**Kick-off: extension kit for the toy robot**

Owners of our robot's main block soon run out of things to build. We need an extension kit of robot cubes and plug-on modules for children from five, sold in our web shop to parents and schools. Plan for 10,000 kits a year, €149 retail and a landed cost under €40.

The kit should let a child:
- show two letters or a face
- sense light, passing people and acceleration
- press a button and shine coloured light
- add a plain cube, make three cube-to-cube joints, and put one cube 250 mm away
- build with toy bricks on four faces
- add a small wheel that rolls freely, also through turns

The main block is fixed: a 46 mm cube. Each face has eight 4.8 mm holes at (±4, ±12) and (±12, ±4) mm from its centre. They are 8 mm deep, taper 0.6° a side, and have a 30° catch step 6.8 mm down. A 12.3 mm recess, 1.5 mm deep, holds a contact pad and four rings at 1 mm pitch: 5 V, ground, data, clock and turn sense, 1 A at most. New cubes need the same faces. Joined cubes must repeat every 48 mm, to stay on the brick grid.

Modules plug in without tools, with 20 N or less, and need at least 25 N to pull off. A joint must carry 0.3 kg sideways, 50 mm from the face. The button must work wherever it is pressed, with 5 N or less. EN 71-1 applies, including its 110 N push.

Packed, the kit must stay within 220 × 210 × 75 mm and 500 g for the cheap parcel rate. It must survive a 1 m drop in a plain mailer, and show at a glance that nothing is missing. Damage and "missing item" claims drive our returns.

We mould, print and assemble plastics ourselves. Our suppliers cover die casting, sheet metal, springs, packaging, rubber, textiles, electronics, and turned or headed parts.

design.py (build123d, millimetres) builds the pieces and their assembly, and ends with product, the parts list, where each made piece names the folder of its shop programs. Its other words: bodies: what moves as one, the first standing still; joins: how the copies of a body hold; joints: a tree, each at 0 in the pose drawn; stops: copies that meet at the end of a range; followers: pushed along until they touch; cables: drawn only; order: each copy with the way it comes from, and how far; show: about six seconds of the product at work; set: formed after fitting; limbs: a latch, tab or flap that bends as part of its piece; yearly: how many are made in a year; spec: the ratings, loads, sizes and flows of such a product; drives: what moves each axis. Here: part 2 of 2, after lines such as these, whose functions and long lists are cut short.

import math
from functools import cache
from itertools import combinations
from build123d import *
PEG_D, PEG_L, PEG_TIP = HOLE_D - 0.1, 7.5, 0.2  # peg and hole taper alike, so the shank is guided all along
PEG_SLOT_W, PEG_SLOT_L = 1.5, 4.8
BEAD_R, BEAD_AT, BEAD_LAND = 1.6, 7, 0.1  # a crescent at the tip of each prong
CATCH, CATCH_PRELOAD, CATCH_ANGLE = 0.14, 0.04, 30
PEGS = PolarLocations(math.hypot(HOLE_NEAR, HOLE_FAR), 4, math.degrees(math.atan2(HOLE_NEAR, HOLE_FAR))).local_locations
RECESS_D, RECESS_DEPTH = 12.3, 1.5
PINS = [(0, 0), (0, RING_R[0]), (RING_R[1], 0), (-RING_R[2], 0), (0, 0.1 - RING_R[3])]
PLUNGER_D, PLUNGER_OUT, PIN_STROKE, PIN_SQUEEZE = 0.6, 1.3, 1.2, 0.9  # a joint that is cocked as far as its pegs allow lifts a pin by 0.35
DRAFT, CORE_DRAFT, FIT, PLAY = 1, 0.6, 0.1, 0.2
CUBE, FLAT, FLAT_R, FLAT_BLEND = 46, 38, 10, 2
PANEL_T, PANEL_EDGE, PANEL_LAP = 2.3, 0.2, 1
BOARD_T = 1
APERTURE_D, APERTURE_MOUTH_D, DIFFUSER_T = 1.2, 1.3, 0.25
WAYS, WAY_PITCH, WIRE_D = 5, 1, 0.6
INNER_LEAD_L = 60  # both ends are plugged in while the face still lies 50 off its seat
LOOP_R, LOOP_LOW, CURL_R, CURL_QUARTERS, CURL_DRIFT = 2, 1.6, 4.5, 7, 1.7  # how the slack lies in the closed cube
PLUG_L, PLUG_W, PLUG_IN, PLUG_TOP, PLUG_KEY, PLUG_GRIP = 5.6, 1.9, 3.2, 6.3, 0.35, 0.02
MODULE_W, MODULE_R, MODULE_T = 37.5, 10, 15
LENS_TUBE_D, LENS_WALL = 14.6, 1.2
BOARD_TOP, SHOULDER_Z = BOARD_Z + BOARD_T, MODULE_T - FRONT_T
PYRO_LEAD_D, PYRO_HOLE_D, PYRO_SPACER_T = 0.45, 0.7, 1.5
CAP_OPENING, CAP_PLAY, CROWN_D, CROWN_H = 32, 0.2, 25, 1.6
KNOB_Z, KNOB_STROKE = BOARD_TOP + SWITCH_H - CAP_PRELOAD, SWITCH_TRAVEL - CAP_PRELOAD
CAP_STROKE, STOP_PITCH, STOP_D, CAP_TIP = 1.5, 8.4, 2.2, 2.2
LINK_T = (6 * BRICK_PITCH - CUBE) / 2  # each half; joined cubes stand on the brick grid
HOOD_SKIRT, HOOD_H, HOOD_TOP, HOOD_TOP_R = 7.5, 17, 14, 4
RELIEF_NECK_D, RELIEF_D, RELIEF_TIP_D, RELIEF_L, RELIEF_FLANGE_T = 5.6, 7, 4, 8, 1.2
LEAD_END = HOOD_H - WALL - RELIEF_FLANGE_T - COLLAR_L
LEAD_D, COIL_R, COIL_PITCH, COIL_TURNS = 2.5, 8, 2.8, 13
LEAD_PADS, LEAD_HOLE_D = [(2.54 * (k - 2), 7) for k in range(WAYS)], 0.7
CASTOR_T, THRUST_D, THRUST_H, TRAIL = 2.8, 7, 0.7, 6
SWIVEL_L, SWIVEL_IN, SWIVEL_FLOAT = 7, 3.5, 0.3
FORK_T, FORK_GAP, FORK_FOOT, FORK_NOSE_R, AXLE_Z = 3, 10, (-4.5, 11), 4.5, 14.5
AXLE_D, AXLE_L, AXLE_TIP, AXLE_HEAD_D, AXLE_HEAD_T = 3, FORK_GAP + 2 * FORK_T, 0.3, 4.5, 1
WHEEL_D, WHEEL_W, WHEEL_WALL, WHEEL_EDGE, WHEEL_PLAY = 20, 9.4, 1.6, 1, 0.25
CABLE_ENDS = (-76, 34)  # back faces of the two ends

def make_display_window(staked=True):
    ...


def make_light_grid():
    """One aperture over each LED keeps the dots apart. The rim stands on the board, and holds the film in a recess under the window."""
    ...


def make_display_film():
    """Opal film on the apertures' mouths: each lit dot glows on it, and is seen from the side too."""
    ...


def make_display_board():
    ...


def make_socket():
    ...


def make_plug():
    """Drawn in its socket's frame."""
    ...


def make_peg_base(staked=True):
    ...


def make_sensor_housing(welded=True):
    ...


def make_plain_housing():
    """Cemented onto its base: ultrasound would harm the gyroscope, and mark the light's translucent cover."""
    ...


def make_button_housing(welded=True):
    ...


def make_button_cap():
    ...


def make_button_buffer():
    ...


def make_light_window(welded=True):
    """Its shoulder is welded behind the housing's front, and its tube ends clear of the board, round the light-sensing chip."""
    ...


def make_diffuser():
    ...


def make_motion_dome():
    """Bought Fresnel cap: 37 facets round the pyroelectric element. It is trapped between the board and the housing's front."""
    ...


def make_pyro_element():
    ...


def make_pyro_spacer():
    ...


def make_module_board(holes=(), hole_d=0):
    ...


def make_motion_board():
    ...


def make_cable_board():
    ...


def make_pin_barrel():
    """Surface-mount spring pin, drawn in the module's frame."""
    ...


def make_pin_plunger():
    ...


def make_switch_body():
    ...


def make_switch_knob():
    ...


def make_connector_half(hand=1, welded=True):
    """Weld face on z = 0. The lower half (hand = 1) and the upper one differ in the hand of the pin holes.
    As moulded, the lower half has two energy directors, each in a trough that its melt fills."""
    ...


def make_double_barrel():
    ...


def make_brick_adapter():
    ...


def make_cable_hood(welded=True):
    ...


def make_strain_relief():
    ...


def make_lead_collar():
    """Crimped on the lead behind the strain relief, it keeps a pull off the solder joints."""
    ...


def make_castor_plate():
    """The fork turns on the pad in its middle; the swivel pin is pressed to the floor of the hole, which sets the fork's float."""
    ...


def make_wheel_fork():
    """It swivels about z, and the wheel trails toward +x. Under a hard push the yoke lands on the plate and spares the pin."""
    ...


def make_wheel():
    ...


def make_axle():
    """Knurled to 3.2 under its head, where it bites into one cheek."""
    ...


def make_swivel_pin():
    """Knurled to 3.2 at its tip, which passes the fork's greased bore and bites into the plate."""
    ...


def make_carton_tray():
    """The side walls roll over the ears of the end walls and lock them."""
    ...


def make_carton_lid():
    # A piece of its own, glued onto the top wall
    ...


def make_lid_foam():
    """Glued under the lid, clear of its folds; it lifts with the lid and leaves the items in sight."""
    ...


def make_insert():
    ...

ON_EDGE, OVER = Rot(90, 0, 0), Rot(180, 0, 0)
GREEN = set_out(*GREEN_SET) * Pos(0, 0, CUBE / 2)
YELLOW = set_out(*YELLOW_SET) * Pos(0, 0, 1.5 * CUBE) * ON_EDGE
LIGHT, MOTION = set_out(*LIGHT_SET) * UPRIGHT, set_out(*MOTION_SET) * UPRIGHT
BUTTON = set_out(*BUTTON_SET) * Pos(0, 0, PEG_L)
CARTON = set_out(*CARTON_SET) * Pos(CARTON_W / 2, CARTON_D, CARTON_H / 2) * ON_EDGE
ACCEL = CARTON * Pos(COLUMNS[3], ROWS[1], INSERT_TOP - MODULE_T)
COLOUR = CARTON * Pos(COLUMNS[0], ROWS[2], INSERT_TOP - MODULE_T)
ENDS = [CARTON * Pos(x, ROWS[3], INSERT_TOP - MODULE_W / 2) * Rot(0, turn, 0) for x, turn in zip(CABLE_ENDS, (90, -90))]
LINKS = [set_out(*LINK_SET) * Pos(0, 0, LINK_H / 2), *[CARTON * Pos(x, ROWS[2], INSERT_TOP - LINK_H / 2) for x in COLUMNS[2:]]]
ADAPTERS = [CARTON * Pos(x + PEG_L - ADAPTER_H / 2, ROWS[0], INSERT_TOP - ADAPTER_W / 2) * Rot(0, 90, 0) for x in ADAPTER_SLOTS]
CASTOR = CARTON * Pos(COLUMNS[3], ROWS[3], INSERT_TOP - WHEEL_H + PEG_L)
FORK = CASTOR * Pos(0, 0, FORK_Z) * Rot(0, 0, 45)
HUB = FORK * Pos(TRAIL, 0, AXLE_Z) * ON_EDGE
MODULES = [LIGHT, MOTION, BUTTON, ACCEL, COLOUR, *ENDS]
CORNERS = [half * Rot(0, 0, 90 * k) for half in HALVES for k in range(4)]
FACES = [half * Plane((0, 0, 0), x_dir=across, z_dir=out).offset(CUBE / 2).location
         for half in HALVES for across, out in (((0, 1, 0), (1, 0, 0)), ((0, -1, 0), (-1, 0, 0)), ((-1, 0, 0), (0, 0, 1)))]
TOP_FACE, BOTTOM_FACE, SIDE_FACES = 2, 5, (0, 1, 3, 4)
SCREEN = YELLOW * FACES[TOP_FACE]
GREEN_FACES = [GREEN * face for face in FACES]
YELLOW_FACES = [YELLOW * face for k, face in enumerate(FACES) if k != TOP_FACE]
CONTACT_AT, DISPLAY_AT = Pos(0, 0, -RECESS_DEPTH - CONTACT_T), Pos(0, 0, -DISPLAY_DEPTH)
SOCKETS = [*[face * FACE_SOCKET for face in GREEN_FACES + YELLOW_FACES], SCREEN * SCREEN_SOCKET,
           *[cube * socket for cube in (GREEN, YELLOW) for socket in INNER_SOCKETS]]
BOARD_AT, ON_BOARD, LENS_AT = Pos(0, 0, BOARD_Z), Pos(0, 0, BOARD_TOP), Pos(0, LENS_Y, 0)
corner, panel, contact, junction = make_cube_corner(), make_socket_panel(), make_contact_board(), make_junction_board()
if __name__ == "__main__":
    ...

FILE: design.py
    socket, plug, base, board = make_socket(), make_plug(), make_peg_base(), make_module_board()
    sensor_housing, plain_housing, barrel, plunger = make_sensor_housing(), make_plain_housing(), make_pin_barrel(), make_pin_plunger()
    lower_half, upper_half, adapter = make_connector_half(1), make_connector_half(-1), make_brick_adapter()
    hood, relief, collar = make_cable_hood(), make_strain_relief(), make_lead_collar()
    cable_board, double_barrel = make_cable_board(), make_double_barrel()
    assembly = Compound(children=[
        *[GREEN * place * corner for place in CORNERS],  # Green corner
        *[YELLOW * place * corner for place in CORNERS],  # Yellow corner
        *[face * panel for face in GREEN_FACES],  # Green panel
        *[face * panel for face in YELLOW_FACES],  # Yellow panel
        *[face * CONTACT_AT * contact for face in GREEN_FACES + YELLOW_FACES],  # Contact board
        *[cube * Pos(0, 0, -BOARD_T / 2) * junction for cube in (GREEN, YELLOW)],  # Junction board
        SCREEN * make_display_window(),  # Display window-1
        SCREEN * Pos(0, 0, -PANEL_T - DIFFUSER_T) * make_display_film(),  # Display film-1
        SCREEN * DISPLAY_AT * Pos(0, 0, BOARD_T) * make_light_grid(),  # Light grid-1
        SCREEN * DISPLAY_AT * make_display_board(),  # Display board-1
        *[place * socket for place in SOCKETS],  # Socket
        *[place * plug for place in SOCKETS],  # Plug
        *[module * base for module in (LIGHT, MOTION, BUTTON, ACCEL)],  # Pink base
        COLOUR * base,  # Yellow base-1
        *[end * base for end in ENDS],  # Green base
        *[module * Pos(x, y, 0) * barrel for module in MODULES for x, y in PINS],  # Pin barrel
        *[module * Pos(x, y, 0) * plunger for module in MODULES for x, y in PINS],  # Pin plunger
        *[module * sensor_housing for module in (LIGHT, MOTION)],  # Sensor housing
        LIGHT * BOARD_AT * board,  # Light sensor board-1
        LIGHT * LENS_AT * make_light_window(),  # Light window-1
        LIGHT * LENS_AT * Pos(0, 0, SHOULDER_Z - LENS_WALL - DIFFUSER_T) * make_diffuser(),  # Diffuser-1
        MOTION * BOARD_AT * make_motion_board(),  # Motion sensor board-1
        MOTION * LENS_AT * ON_BOARD * make_pyro_spacer(),  # Pyro spacer-1
        MOTION * LENS_AT * ON_BOARD * Pos(0, 0, PYRO_SPACER_T) * make_pyro_element(),  # Pyro element-1
        MOTION * LENS_AT * make_motion_dome(),  # Motion dome-1
        BUTTON * BOARD_AT * board,  # Button board-1
        BUTTON * ON_BOARD * make_switch_body(),  # Switch body-1
        BUTTON * ON_BOARD * make_switch_knob(),  # Switch knob-1
        BUTTON * Pos(0, 0, KNOB_Z) * make_button_buffer(),  # Button buffer-1
        BUTTON * make_button_cap(),  # Button cap-1
        BUTTON * make_button_housing(),  # Button housing-1
        ACCEL * BOARD_AT * board,  # Acceleration board-1
        ACCEL * plain_housing,  # Acceleration housing-1
        COLOUR * BOARD_AT * board,  # Colour light board-1
        COLOUR * plain_housing,  # Colour light cover-1
        *[end * BOARD_AT * cable_board for end in ENDS],  # Cable board
        *[end * hood for end in ENDS],  # Cable hood
        *[end * relief for end in ENDS],  # Strain relief
        *[end * Pos(0, 0, LEAD_END) * collar for end in ENDS],  # Lead collar
        *[link * lower_half for link in LINKS],  # Connector lower half
        *[link * OVER * upper_half for link in LINKS],  # Connector upper half
        *[link * Pos(x, y, 0) * double_barrel for link in LINKS for x, y in PINS],  # Double barrel
        *[link * Pos(x, y, 0) * side * Pos(0, 0, -LINK_T) * plunger for link in LINKS for side in (Location(), OVER) for x, y in PINS],  # Double plunger
        *[place * adapter for place in ADAPTERS],  # Brick adapter
        CASTOR * make_castor_plate(),  # Castor plate-1
        FORK * Pos(0, 0, -SWIVEL_IN) * make_swivel_pin(),  # Swivel pin-1
        FORK * make_wheel_fork(),  # Wheel fork-1
        HUB * make_wheel(),  # Wheel-1
        HUB * Pos(0, 0, -AXLE_L / 2) * make_axle(),  # Axle-1
        CARTON * make_carton_tray(),  # Carton tray-1
        CARTON * make_insert(),  # Insert-1
        CARTON * make_carton_lid(),  # Carton lid-1
        CARTON * make_lid_foam(),  # Lid foam-1
    ])


# ---------------------------------------------------------------- product

def at(place, x=0, y=0, z=0):
    return [round(v, 4) for v in (place * Pos(x, y, z)).position]


def way(place, x=0, y=0, z=1):
    return [round(v, 6) for v in (place * Pos(x, y, z)).position - place.position]


def copies(piece, count, first=1):
    return [f"{piece}-{k}" for k in range(first, first + count)]


def put(names, place=None, z=1, travel=20):
    return {"put": names} if place is None else {"put": names, "from": way(place, z=z), "travel": travel}


def carried(start, seat, pegs):
    """The hand's move from where a module stands to its seat, as a swing and a slide along the pegs: centre, axis, degrees, mm."""
    move = seat * start.inverse()
    turn = move.wrapped.Transformation().GetRotation()
    about, half = Vector(turn.X(), turn.Y(), turn.Z()).normalized() * math.copysign(1, turn.W()), math.acos(abs(turn.W()))
    slide = move.position.dot(about) / pegs.dot(about)
    chord = move.position - pegs * slide
    centre = (chord + about.cross(chord) / math.tan(half)) / 2
    return list(centre + about * (start.position - centre).dot(about)), list(about), math.degrees(2 * half), slide


# Welds are ultrasonic, each on an energy director. The cubes and the two plain housings are joined with solvent cement.
joins, order = [], []
PANELS = copies("Green panel", 6) + copies("Yellow panel", 5)
for k, (panel_name, face) in enumerate(zip(PANELS, GREEN_FACES + YELLOW_FACES), 1):
    joins += [[panel_name, f"Contact board-{k}", "stake"], [f"Socket-{k}", f"Contact board-{k}", "solder"]]
    order.append({"group": f"face {k}", "steps": [put([f"Contact board-{k}"]), put([f"Socket-{k}"], face, -1), put([panel_name], face), put([f"Plug-{k}"], face, -1)]})
joins += [["Display window-1", "Display board-1", "stake"], ["Socket-12", "Display board-1", "solder"]]
joins += [[f"Plug-{k}", f"Socket-{k}", "press"] for k in range(1, len(SOCKETS) + 1)]  # a plug holds by its own friction lock
order.append({"group": "face 12", "steps": [put(["Display board-1"]), put(["Socket-12"], SCREEN, -1), put(["Light grid-1"], SCREEN), put(["Display film-1"], SCREEN),
                                            put(["Display window-1"], SCREEN), put(["Plug-12"], SCREEN, -1)]})
PANELS.append("Display window-1")
CUBES = {"Green": (GREEN, (1, 2, 3, 4, 5, 6), 1, 13), "Yellow": (YELLOW, (7, 8, 12, 9, 10, 11), 2, 19)}  # place, faces, junction board, its first socket
for colour, (cube, faces, number, first) in CUBES.items():
    corners, spine = copies(f"{colour} corner", 8), f"Junction board-{number}"
    normals = {PANELS[k - 1]: Vector(way(face)) for k, face in zip(faces, FACES)}
    for name, place in zip(corners, CORNERS):
        joins += [[name, other, "glue"] for other, normal in normals.items() if Vector(way(place, 1, 1, 1)).dot(normal) > 0]
    joins += [[a, b, "glue"] for a, b in combinations(normals, 2) if abs(normals[a].dot(normals[b])) < 0.5 and "Display window-1" not in (a, b)]
    joins += [[name, spine, "solder"] for name in copies("Socket", 6, first)]
    # Each pair of plugs is one ready-made lead. All are plugged in while the faces lie round the junction board; then the faces close into a box, and the corners go on.
    order.append({"group": f"{colour} cube", "steps": [
        put([spine]), put(copies("Socket", 3, first), cube), put(copies("Socket", 3, first + 3), cube, -1),
        put(copies("Plug", 3, first), cube), put(copies("Plug", 3, first + 3), cube, -1),
        *[put([f"@face {faces[k]}"], cube * FACES[k]) for k in (*SIDE_FACES, BOTTOM_FACE, TOP_FACE)],
        *[{"put": [name], "from": way(cube * place, *Vector(1, 1, 1).normalized()), "travel": 20} for name, place in zip(corners, CORNERS)]]})

BASES = copies("Pink base", 4) + ["Yellow base-1"] + copies("Green base", 2)
FLATS = {  # board, what is soldered to it before the base covers its underside, what the housing traps, housing
    "light sensor": ("Light sensor board-1", [], [], "Sensor housing-1"),
    "motion sensor": ("Motion sensor board-1", [["Pyro spacer-1"], ["Pyro element-1"]], [["Motion dome-1"]], "Sensor housing-2"),
    "button": ("Button board-1", [["Switch body-1", "Switch knob-1"]], [["@cap"]], "Button housing-1"),
    "acceleration sensor": ("Acceleration board-1", [], [], "Acceleration housing-1"),
    "colour light": ("Colour light board-1", [], [], "Colour light cover-1"),
    # Hood, sleeve and collar are threaded on the lead, and its cores soldered in, before the base goes on
    **{f"cable end {k}": (f"Cable board-{k}", [], [[f"Lead collar-{k}"], [f"Strain relief-{k}"]], f"Cable hood-{k}") for k in (1, 2)},
}
order.append({"group": "light front", "steps": [put(["Sensor housing-1"]), put(["Light window-1"], LIGHT, -1), put(["Diffuser-1"], LIGHT, -1)]})
order.append({"group": "cap", "steps": [put(["Button cap-1"]), put(["Button buffer-1"], BUTTON, -1)]})
CEMENTED = ("acceleration sensor", "colour light")
members, plungers = {}, {}
for k, (name, (board_name, soldered, trapped, housing)) in enumerate(FLATS.items()):
    barrels, plungers[name] = copies("Pin barrel", WAYS, WAYS * k + 1), copies("Pin plunger", WAYS, WAYS * k + 1)
    members[name] = [BASES[k], board_name, housing, *barrels, *[c for step in soldered + trapped for c in step if c not in ("Switch knob-1", "@cap")]]
    joins += [[BASES[k], board_name, "stake"], [BASES[k], housing, "glue" if name in CEMENTED else "weld"], *[[pin, board_name, "solder"] for pin in barrels]]
    order.append({"group": name, "steps": [
        put([board_name]), *[put(list(pin), MODULES[k], -1) for pin in zip(barrels, plungers[name])], *[put(step, MODULES[k]) for step in soldered],
        put([BASES[k]], MODULES[k], -1), *[put(step, MODULES[k]) for step in trapped], put(["@light front" if name == "light sensor" else housing], MODULES[k], 1, 30)]})
joins += [[f"Strain relief-{k}", f"Cable hood-{k}", "snap"] for k in (1, 2)]
members["light sensor"] += ["Light window-1", "Diffuser-1"]
joins += [["Light window-1", "Sensor housing-1", "weld"], ["Diffuser-1", "Light window-1", "glue"],
          ["Pyro element-1", "Motion sensor board-1", "solder"], ["Switch body-1", "Button board-1", "solder"], ["Button buffer-1", "Button cap-1", "press"],
          ["Swivel pin-1", "Castor plate-1", "press"], ["Axle-1", "Wheel fork-1", "press"], ["Carton lid-1", "Carton tray-1", "glue"], ["Insert-1", "Carton tray-1", "glue"],
          ["Lid foam-1", "Carton lid-1", "glue"]]
for k, link in enumerate(LINKS, 1):
    lower, upper, barrels = f"Connector lower half-{k}", f"Connector upper half-{k}", copies("Double barrel", WAYS, WAYS * (k - 1) + 1)
    down, up = (copies("Double plunger", WAYS, WAYS * (2 * (k - 1) + side) + 1) for side in (0, 1))
    members[f"connector {k}"], plungers[f"connector {k} lower"], plungers[f"connector {k} upper"] = [lower, upper, *barrels], down, up
    joins.append([lower, upper, "weld"])
    order.append({"group": f"connector {k}", "steps": [put([lower]), *[put(list(pin), link) for pin in zip(barrels, down, up)], put([upper], link)]})
joins += [[name, "Insert-1", "press"] for name in ("Acceleration housing-1", "Colour light cover-1", *copies("Connector lower half", 2, 2), "Castor plate-1")]
FLOOR = Location()
order += [
    {"group": "small wheel", "steps": [put(["Castor plate-1"]), put(["Wheel fork-1"], FORK), put(["Swivel pin-1"], FORK, 1, 25), put(["Wheel-1"], FORK, 1, 25), put(["Axle-1"], HUB)]},
    {"group": "lid", "steps": [put(["Carton lid-1"]), put(["Lid foam-1"], CARTON, -1)]},
    put(["Carton tray-1"]), put(["Insert-1"], CARTON, 1, 70),
    *[put([f"@{name}"], CARTON, 1, 50) for name in ("acceleration sensor", "colour light", "cable end 1", "cable end 2", "connector 2", "connector 3", "small wheel")],
    put(copies("Brick adapter", 4), CARTON, 1, 50), put(["@lid"], CARTON, 1, 65),
    *[put([f"@{name}"], FLOOR, 1, 50) for name in ("Green cube", "Yellow cube", "light sensor", "motion sensor", "button", "connector 1")],
]


# Rails: +5 V, 1 A at most, from the base kit's main block through any face's centre pad and first ring; +3V3, 250 mA, from a regulator on each active board.
# Each cube: six five-wire leads from the junction board to the contact boards and the display board (192 LEDs scanned by row, 90 mA in all).
# Flat modules: spring pins straight onto the board; light-sensing chip, pyroelectric element, switch, six-axis chip and RGB LEDs on its controller's pins.
# Cable: five cores in a coiled lead. The kit has no motor, brake, fan or stop button.
def curled_way(far_x, far_y, far_z):
    """A lead to a side face, curled like a spring: points and directions in the frame of its socket on the junction board."""
    points = [((0, 0, PLUG_TOP), (0, 0, 1))]
    for k in range(CURL_QUARTERS + 1):
        x, spoke = max(far_x, -k * CURL_DRIFT), Vector(0, 1, 0).rotate(Axis.X, 90 * k)
        lean = -CURL_DRIFT / (CURL_R * math.pi / 2) if far_x < x < 0 else 0
        points.append((Vector(x, -CURL_R, far_z + CURL_R) + spoke * CURL_R, spoke.rotate(Axis.X, 90) + Vector(lean, 0, 0)))
    return points + [((far_x, far_y, far_z), (0, 1, 0))]


def folded_way(far_x, far_y, far_z):
    """A lead to the top or bottom face, folded in two humps."""
    r, low, up, down, on = LOOP_R, LOOP_LOW + LOOP_R, (0, 0, 1), (0, 0, -1), (0, -1, 0)
    high = (INNER_LEAD_L - 4 * math.pi * r + far_y + 8 * r - far_z + PLUG_TOP + 4 * low) / 4
    points = [(0, PLUG_TOP, up)]
    for y, then in ((0, -4 * r), (-4 * r, far_y)):
        points += [(y, high, up), (y - r, high + r, on), (y - 2 * r, high, down), (y - 2 * r, low, down), (y - 3 * r, LOOP_LOW, on)]
        points += [(then + r, LOOP_LOW, on)] * (y - then > 5 * r) + [(then, low, up)]
    return [((far_x, y, z), heading) for y, z, heading in points + [(far_y, far_z, up)]]


cables = []
CORE_COLOURS = ("red", "black", "blue", "yellow", "white")
for body, (cube, faces, number, first) in zip(("frame", "display cube"), CUBES.values()):
    for k, face in enumerate(faces):
        near, far = SOCKETS[first - 1 + k], SOCKETS[face - 1]
        slack = (curled_way if k in SIDE_FACES else folded_way)(*at(near.inverse() * far, z=PLUG_TOP))
        for n, colour in enumerate(CORE_COLOURS):
            core = near * Pos((n - (WAYS - 1) / 2) * WAY_PITCH, 0, 0)
            cables.append({"d": WIRE_D, "finish": f"{colour} plastic", "through": [[body, at(core, *point), way(core, *heading)] for point, heading in slack]})

for end in ENDS:
    for n, ((x, y), colour) in enumerate(zip(LEAD_PADS, CORE_COLOURS)):
        core = end * Rot(0, 0, (2 - n) * 360 / WAYS) * Pos(0, WIRE_D, LEAD_END)
        cables.append({"d": WIRE_D, "finish": f"{colour} plastic", "through": [["frame", at(end, x, y, BOARD_TOP), way(end)], ["frame", at(core), way(end)]]})
COIL = ENDS[0] * Pos(0, 0, (CABLE_ENDS[1] - CABLE_ENDS[0] - COIL_TURNS * COIL_PITCH) / 2)
quarters = [COIL * Rot(0, 0, 90 * k) * Pos(COIL_R, 0, k * COIL_PITCH / 4) for k in range(4 * COIL_TURNS + 1)]
cables.append({"d": LEAD_D, "finish": "black rubber", "through": [
    *[["frame", at(ENDS[0], z=z), way(ENDS[0])] for z in (LEAD_END, HOOD_H + RELIEF_L)],
    *[["frame", at(place), way(place, 0, 1, COIL_PITCH / (2 * math.pi * COIL_R))] for place in quarters],
    *[["frame", at(ENDS[1], z=z), way(ENDS[1], z=-1)] for z in (HOOD_H + RELIEF_L, LEAD_END)]]})

# Building the robot: the connector goes between the cubes, the sensors into the green cube's sides and the button on top.
# Every module is free, and plugs into any face at eight angles; the outer ring tells a flat module its quarter turn, and the app turns what the display shows.
STACKED = GREEN * Pos(0, 0, CUBE + 2 * LINK_T) * ON_EDGE
LIFTS = {"display cube": 25, "connector 1": 50, "button": 120}
SEATS = {
    "display cube": (YELLOW, STACKED, (0, 0, 1)),
    "connector 1": (LINKS[0], GREEN * Pos(0, 0, CUBE / 2 + LINK_T) * Rot(0, 0, -90), (0, 0, 1)),
    "light sensor": (LIGHT, GREEN * FACES[4] * Rot(0, 0, 90), way(GREEN * FACES[4])),
    "motion sensor": (MOTION, GREEN * FACES[0] * Rot(0, 0, -90), way(GREEN * FACES[0])),
    "button": (BUTTON, STACKED * FACES[3] * Rot(0, 0, 180), (0, 0, 1)),
}
joints, swings, seated = [], {}, {}
for name, (start, seat, pegs) in SEATS.items():
    centre, about, swing, slide = carried(start, seat, Vector(pegs))
    swings[f"{name}.turn"], seated[f"{name}.slide"] = swing, slide
    joints.append({"name": name, "type": "turn-slide", "on": "frame", "moves": name, "at": centre, "axis": list(pegs), "about": about, "loose": True,
                   "range": {"slide": [min(0, slide), LIFTS.get(name, 0)], "turn": [0, swing]},
                   "after": {f"{other}.slide": lift for other, lift in LIFTS.items() if name in LIFTS and other in (name, "display cube")}})
PLUGS = {  # module, the place of its pegged face, the piece that has the pegs, and the cube face that takes them
    "light sensor": ("light sensor", LIGHT, "Pink base-1", 5), "motion sensor": ("motion sensor", MOTION, "Pink base-2", 1), "button": ("button", BUTTON, "Pink base-3", 9),
    "connector 1 lower": ("connector 1", LINKS[0], "Connector lower half-1", 3), "connector 1 upper": ("connector 1", LINKS[0] * OVER, "Connector upper half-1", 10),
}
PRONG_SWING = math.degrees((CATCH + FIT / 2) / (BEAD_AT + PEG_SLOT_L - PEG_L))  # in the tightest hole
pin_bodies, followers, prongs = {}, [], []
for name, (module, place, pegged, face) in PLUGS.items():
    for k, plunger_name in enumerate(plungers[name], 1):
        pin = f"{name} pin {k}"
        pin_bodies[pin] = [plunger_name]
        joints.append({"name": pin, "type": "slide", "on": module, "moves": pin, "at": at(place), "axis": way(place), "range": [0, PIN_STROKE]})
        followers.append({"joint": pin, "between": [plunger_name, f"Contact board-{face}"], "toward": -1})
    for k, half in enumerate((seat * Rot(0, 0, turn) for seat in PEGS for turn in (0, 180)), 1):
        root = Pos(0, 0, PEG_SLOT_L - PEG_L - LINK_T * module.startswith("connector")) * half
        square = Pos(root.position) * Rot(0, 0, 90 * round(math.degrees(math.atan2(*way(root, 1, 0, 0)[1::-1])) / 90))
        box = [sorted(pair) for pair in zip(at(square, -PEG_D, PEG_SLOT_W / 4, 0), at(square, PEG_D, PEG_D, -PEG_L))]
        prongs.append({"name": f"{name} prong {k}", "of": pegged, "box": [list(corner) for corner in zip(*box)],
                       "at": at(place * root, y=PEG_D / 4), "axis": way(place * root, -1, 0, 0), "range": [0, PRONG_SWING]})
        followers.append({"joint": f"{name} prong {k}", "between": [pegged, PANELS[face - 1]], "toward": -1})
followers.append({"joint": "knob", "between": ["Switch knob-1", "Button buffer-1"], "toward": -1})
# The switch's own spring returns the cap. Once the knob has bottomed, the buffer gives.
joints += [{"name": name, "type": "slide", "on": "button", "moves": body, "at": at(BUTTON, z=MODULE_T), "axis": way(BUTTON, z=-1), "range": [0, stroke]}
           for name, body, stroke in (("press", "cap", CAP_STROKE), ("knob", "knob", KNOB_STROKE))]
joints += [{"name": "swivel", "type": "hinge", "on": "frame", "moves": "fork", "at": at(FORK), "axis": way(FORK), "holds_by": "load"},
           {"name": "wheel", "type": "hinge", "on": "fork", "moves": "wheel", "at": at(HUB), "axis": way(HUB)}]


def only(values, *names):
    return {key: value for key, value in values.items() if key.rpartition(".")[0] in names}


GREEN_ABS, YELLOW_ABS, PINK_ABS = ({"material": "ABS", "finish": f"{colour} plastic"} for colour in ("#2f9c74", "#e6ae2c", "#dc465e"))
PCB = {"material": "FR4", "finish": "green plastic"}
SPRING_PIN = {"bought": "spring-loaded contact pin 1.0 x 7.2, stroke 1.2, 0.6 N, 1 A", "material": "brass C360", "finish": "gold"}
DOUBLE_PIN = {**SPRING_PIN, "bought": "double-ended spring-loaded contact pin 1.0 x 6.8, stroke 1.2, 0.6 N, 1 A"}
SWITCH = {"bought": "long-travel tactile switch 6 x 6 x 5, rubber dome, surface mount, travel 1, 3 N"}
TOY_PUSH = 110  # newtons, the compression test of EN 71-1
PUSHED = [("Button cap-1", BUTTON, MODULE_T + CROWN_H), ("Sensor housing-1", LIGHT, MODULE_T), ("Display window-1", SCREEN, 0),
          ("Contact board-5", GREEN_FACES[4], -RECESS_DEPTH), ("Wheel-1", FORK * Pos(TRAIL, 0, 0), AXLE_Z + WHEEL_D / 2)]

product = {
    "name": "Modular robot extension kit",
    "yearly": 10000,
    "pieces": {
        "Green corner": {"folder": "cube_corner", **GREEN_ABS},
        "Yellow corner": {"folder": "cube_corner", **YELLOW_ABS},
        "Green panel": {"folder": "socket_panel", "set": True, **GREEN_ABS},
        "Yellow panel": {"folder": "socket_panel", "set": True, **YELLOW_ABS},
        "Contact board": {"folder": "contact_board", "material": "FR4", "finish": "copper"},  # gilt copper rings on a brown mask
        "Junction board": {"folder": "junction_board", **PCB},
        "Display window": {"folder": "display_window", "set": True, "material": "PC", "finish": "#0c0c0e translucent plastic"},
        "Display film": {"folder": "display_film", "material": "PET", "finish": "translucent white plastic"},
        "Light grid": {"folder": "light_grid", "material": "ABS", "finish": "black plastic"},
        "Display board": {"folder": "display_board", "material": "FR4", "finish": "black plastic"},
        "Socket": {"bought": "JST SH socket BM05B-SRSS-TB, 5 ways, 1 A", "material": "PA6", "finish": "#e8e0c8 plastic", "grams": 0.11},
        "Plug": {"bought": "JST SH plug SHR-05V-S, 5 ways, 1 A", "material": "PBT-GF30", "finish": "white plastic", "grams": 0.1},
        "Pink base": {"folder": "peg_base", "set": True, **PINK_ABS, "material": "PC/ABS"},  # tougher, for the open prongs of all pegs
        "Yellow base": {"folder": "peg_base", "set": True, **YELLOW_ABS, "material": "PC/ABS"},
        "Green base": {"folder": "peg_base", "set": True, **GREEN_ABS, "material": "PC/ABS"},
        "Pin barrel": {**SPRING_PIN, "grams": 0.035},
        "Pin plunger": {**SPRING_PIN, "grams": 0.007},
        "Sensor housing": {"folder": "sensor_housing", "set": True, **PINK_ABS},
        "Light sensor board": {"folder": "light_sensor_board", **PCB},
        "Light window": {"folder": "light_window", "set": True, "material": "PC", "finish": "#5c5c5e translucent plastic"},
        "Diffuser": {"folder": "diffuser", "material": "PET", "finish": "white plastic"},
        "Motion sensor board": {"folder": "motion_sensor_board", **PCB},
        "Pyro spacer": {"bought": "TO-5 mounting pad 9.2 x 1.5", "material": "PA6", "finish": "white plastic", "grams": 0.11},
        "Pyro element": {"bought": "digital pyroelectric sensor AS312, TO-5, 3.3 V", "material": "steel DC01", "finish": "nickel", "grams": 0.9},
        "Motion dome": {"bought": "infrared Fresnel lens cap 12.4, 100 degrees", "material": "HDPE", "finish": "white plastic", "grams": 0.3},
        "Button board": {"folder": "button_board", **PCB},
        "Switch body": {**SWITCH, "material": "PA6", "finish": "black plastic", "grams": 0.25},
        "Switch knob": {**SWITCH, "material": "PA6", "finish": "grey plastic", "grams": 0.025},
        "Button buffer": {"folder": "button_buffer", "material": "silicone", "finish": "white rubber"},  # 60 Shore A
        "Button cap": {"folder": "button_cap", **PINK_ABS},
        "Button housing": {"folder": "button_housing", "set": True, **PINK_ABS},
        "Acceleration board": {"folder": "acceleration_board", **PCB},
        "Acceleration housing": {"folder": "plain_housing", **PINK_ABS},
        "Colour light board": {"folder": "colour_light_board", "material": "FR4", "finish": "white plastic"},
        "Colour light cover": {"folder": "plain_housing", "material": "ABS", "finish": "translucent white plastic"},  # MABS
        "Cable board": {"folder": "cable_board", **PCB},
        "Cable hood": {"folder": "cable_hood", "set": True, **GREEN_ABS},
        "Strain relief": {"bought": "snap-in strain relief sleeve for 2.5 mm cable", "material": "TPE", "finish": "black rubber", "grams": 0.3},
        "Lead collar": {"bought": "crimp stop sleeve 6.5 x 2 for 2.5 mm cable", "material": "aluminium 1050-H14", "finish": "aluminium", "grams": 0.15},
        "Connector lower half": {"folder": "connector_lower_half", "set": True, **GREEN_ABS, "material": "PC/ABS"},
        "Connector upper half": {"folder": "connector_upper_half", **GREEN_ABS, "material": "PC/ABS"},
        "Double barrel": {**DOUBLE_PIN, "grams": 0.014},
        "Double plunger": {**DOUBLE_PIN, "grams": 0.007},
        "Brick adapter": {"folder": "brick_adapter", **GREEN_ABS, "material": "PC/ABS"},
        "Castor plate": {"folder": "castor_plate", **GREEN_ABS, "material": "PC/ABS"},
        "Swivel pin": {"folder": "swivel_pin", "material": "cold-heading steel C10C", "finish": "zinc steel"},
        "Wheel fork": {"folder": "wheel_fork", **GREEN_ABS, "material": "acetal (POM)"},
        "Wheel": {"folder": "wheel", "material": "acetal (POM)", "finish": "black plastic"},
        "Axle": {"folder": "axle", "material": "cold-heading steel C10C", "finish": "zinc steel"},
        "Carton tray": {"folder": "carton_tray", "material": "card", "finish": "white card"},
        "Insert": {"folder": "insert", "material": "foam", "finish": "white foam"},
        "Carton lid": {"folder": "carton_lid", "material": "card", "finish": "white card"},
        "Lid foam": {"folder": "lid_foam", "material": "foam", "finish": "white foam"},
    },
    "bodies": {
        "frame": copies("Green corner", 8),
        "display cube": [*copies("Yellow corner", 8), *copies("Yellow panel", 5), *copies("Contact board", 5, 7), "Junction board-2", "Display window-1", "Display film-1", "Light grid-1",
                         "Display board-1", *[name for piece in ("Socket", "Plug") for first in (7, 19) for name in copies(piece, 6, first)]],
        **{name: members[name] for name in ("connector 1", "light sensor", "motion sensor", "button")},
        **pin_bodies,
        "cap": ["Button cap-1", "Button buffer-1"],
        "knob": ["Switch knob-1"],
        "fork": ["Wheel fork-1", "Axle-1"],
        "wheel": ["Wheel-1"],
    },
    "joins": joins,
    "joints": joints,
    "drives": [],  # every axis is worked by hand or by a spring
    "limbs": prongs,
    "followers": followers,
    "stops": [{"joint": "press", "at": 0, "between": ["Button cap-1", "Button housing-1"]}, {"joint": "press", "at": CAP_STROKE, "between": ["Button cap-1", "Button board-1"]}],
    "cables": cables,
    "order": order,
    "show": [
        {"move": {f"{name}.slide": lift for name, lift in LIFTS.items()}, "seconds": 1},
        {"move": swings, "seconds": 1.4},
        {"move": only(seated, "connector 1", "light sensor", "motion sensor"), "seconds": 1.2},
        {"move": only(seated, "display cube"), "seconds": 0.6},
        {"move": only(seated, "button"), "seconds": 0.6},
        {"move": {"press": CAP_STROKE}, "seconds": 0.3},
        {"light": True, "move": {"press": 0}, "seconds": 1.2},
    ],
    "spec": {"grams": 450, "volts": 5,
             "loads": [{"on": name, "newtons": TOY_PUSH, "way": way(place, z=-1), "at": at(place, z=z)} for name, place, z in PUSHED]},
}
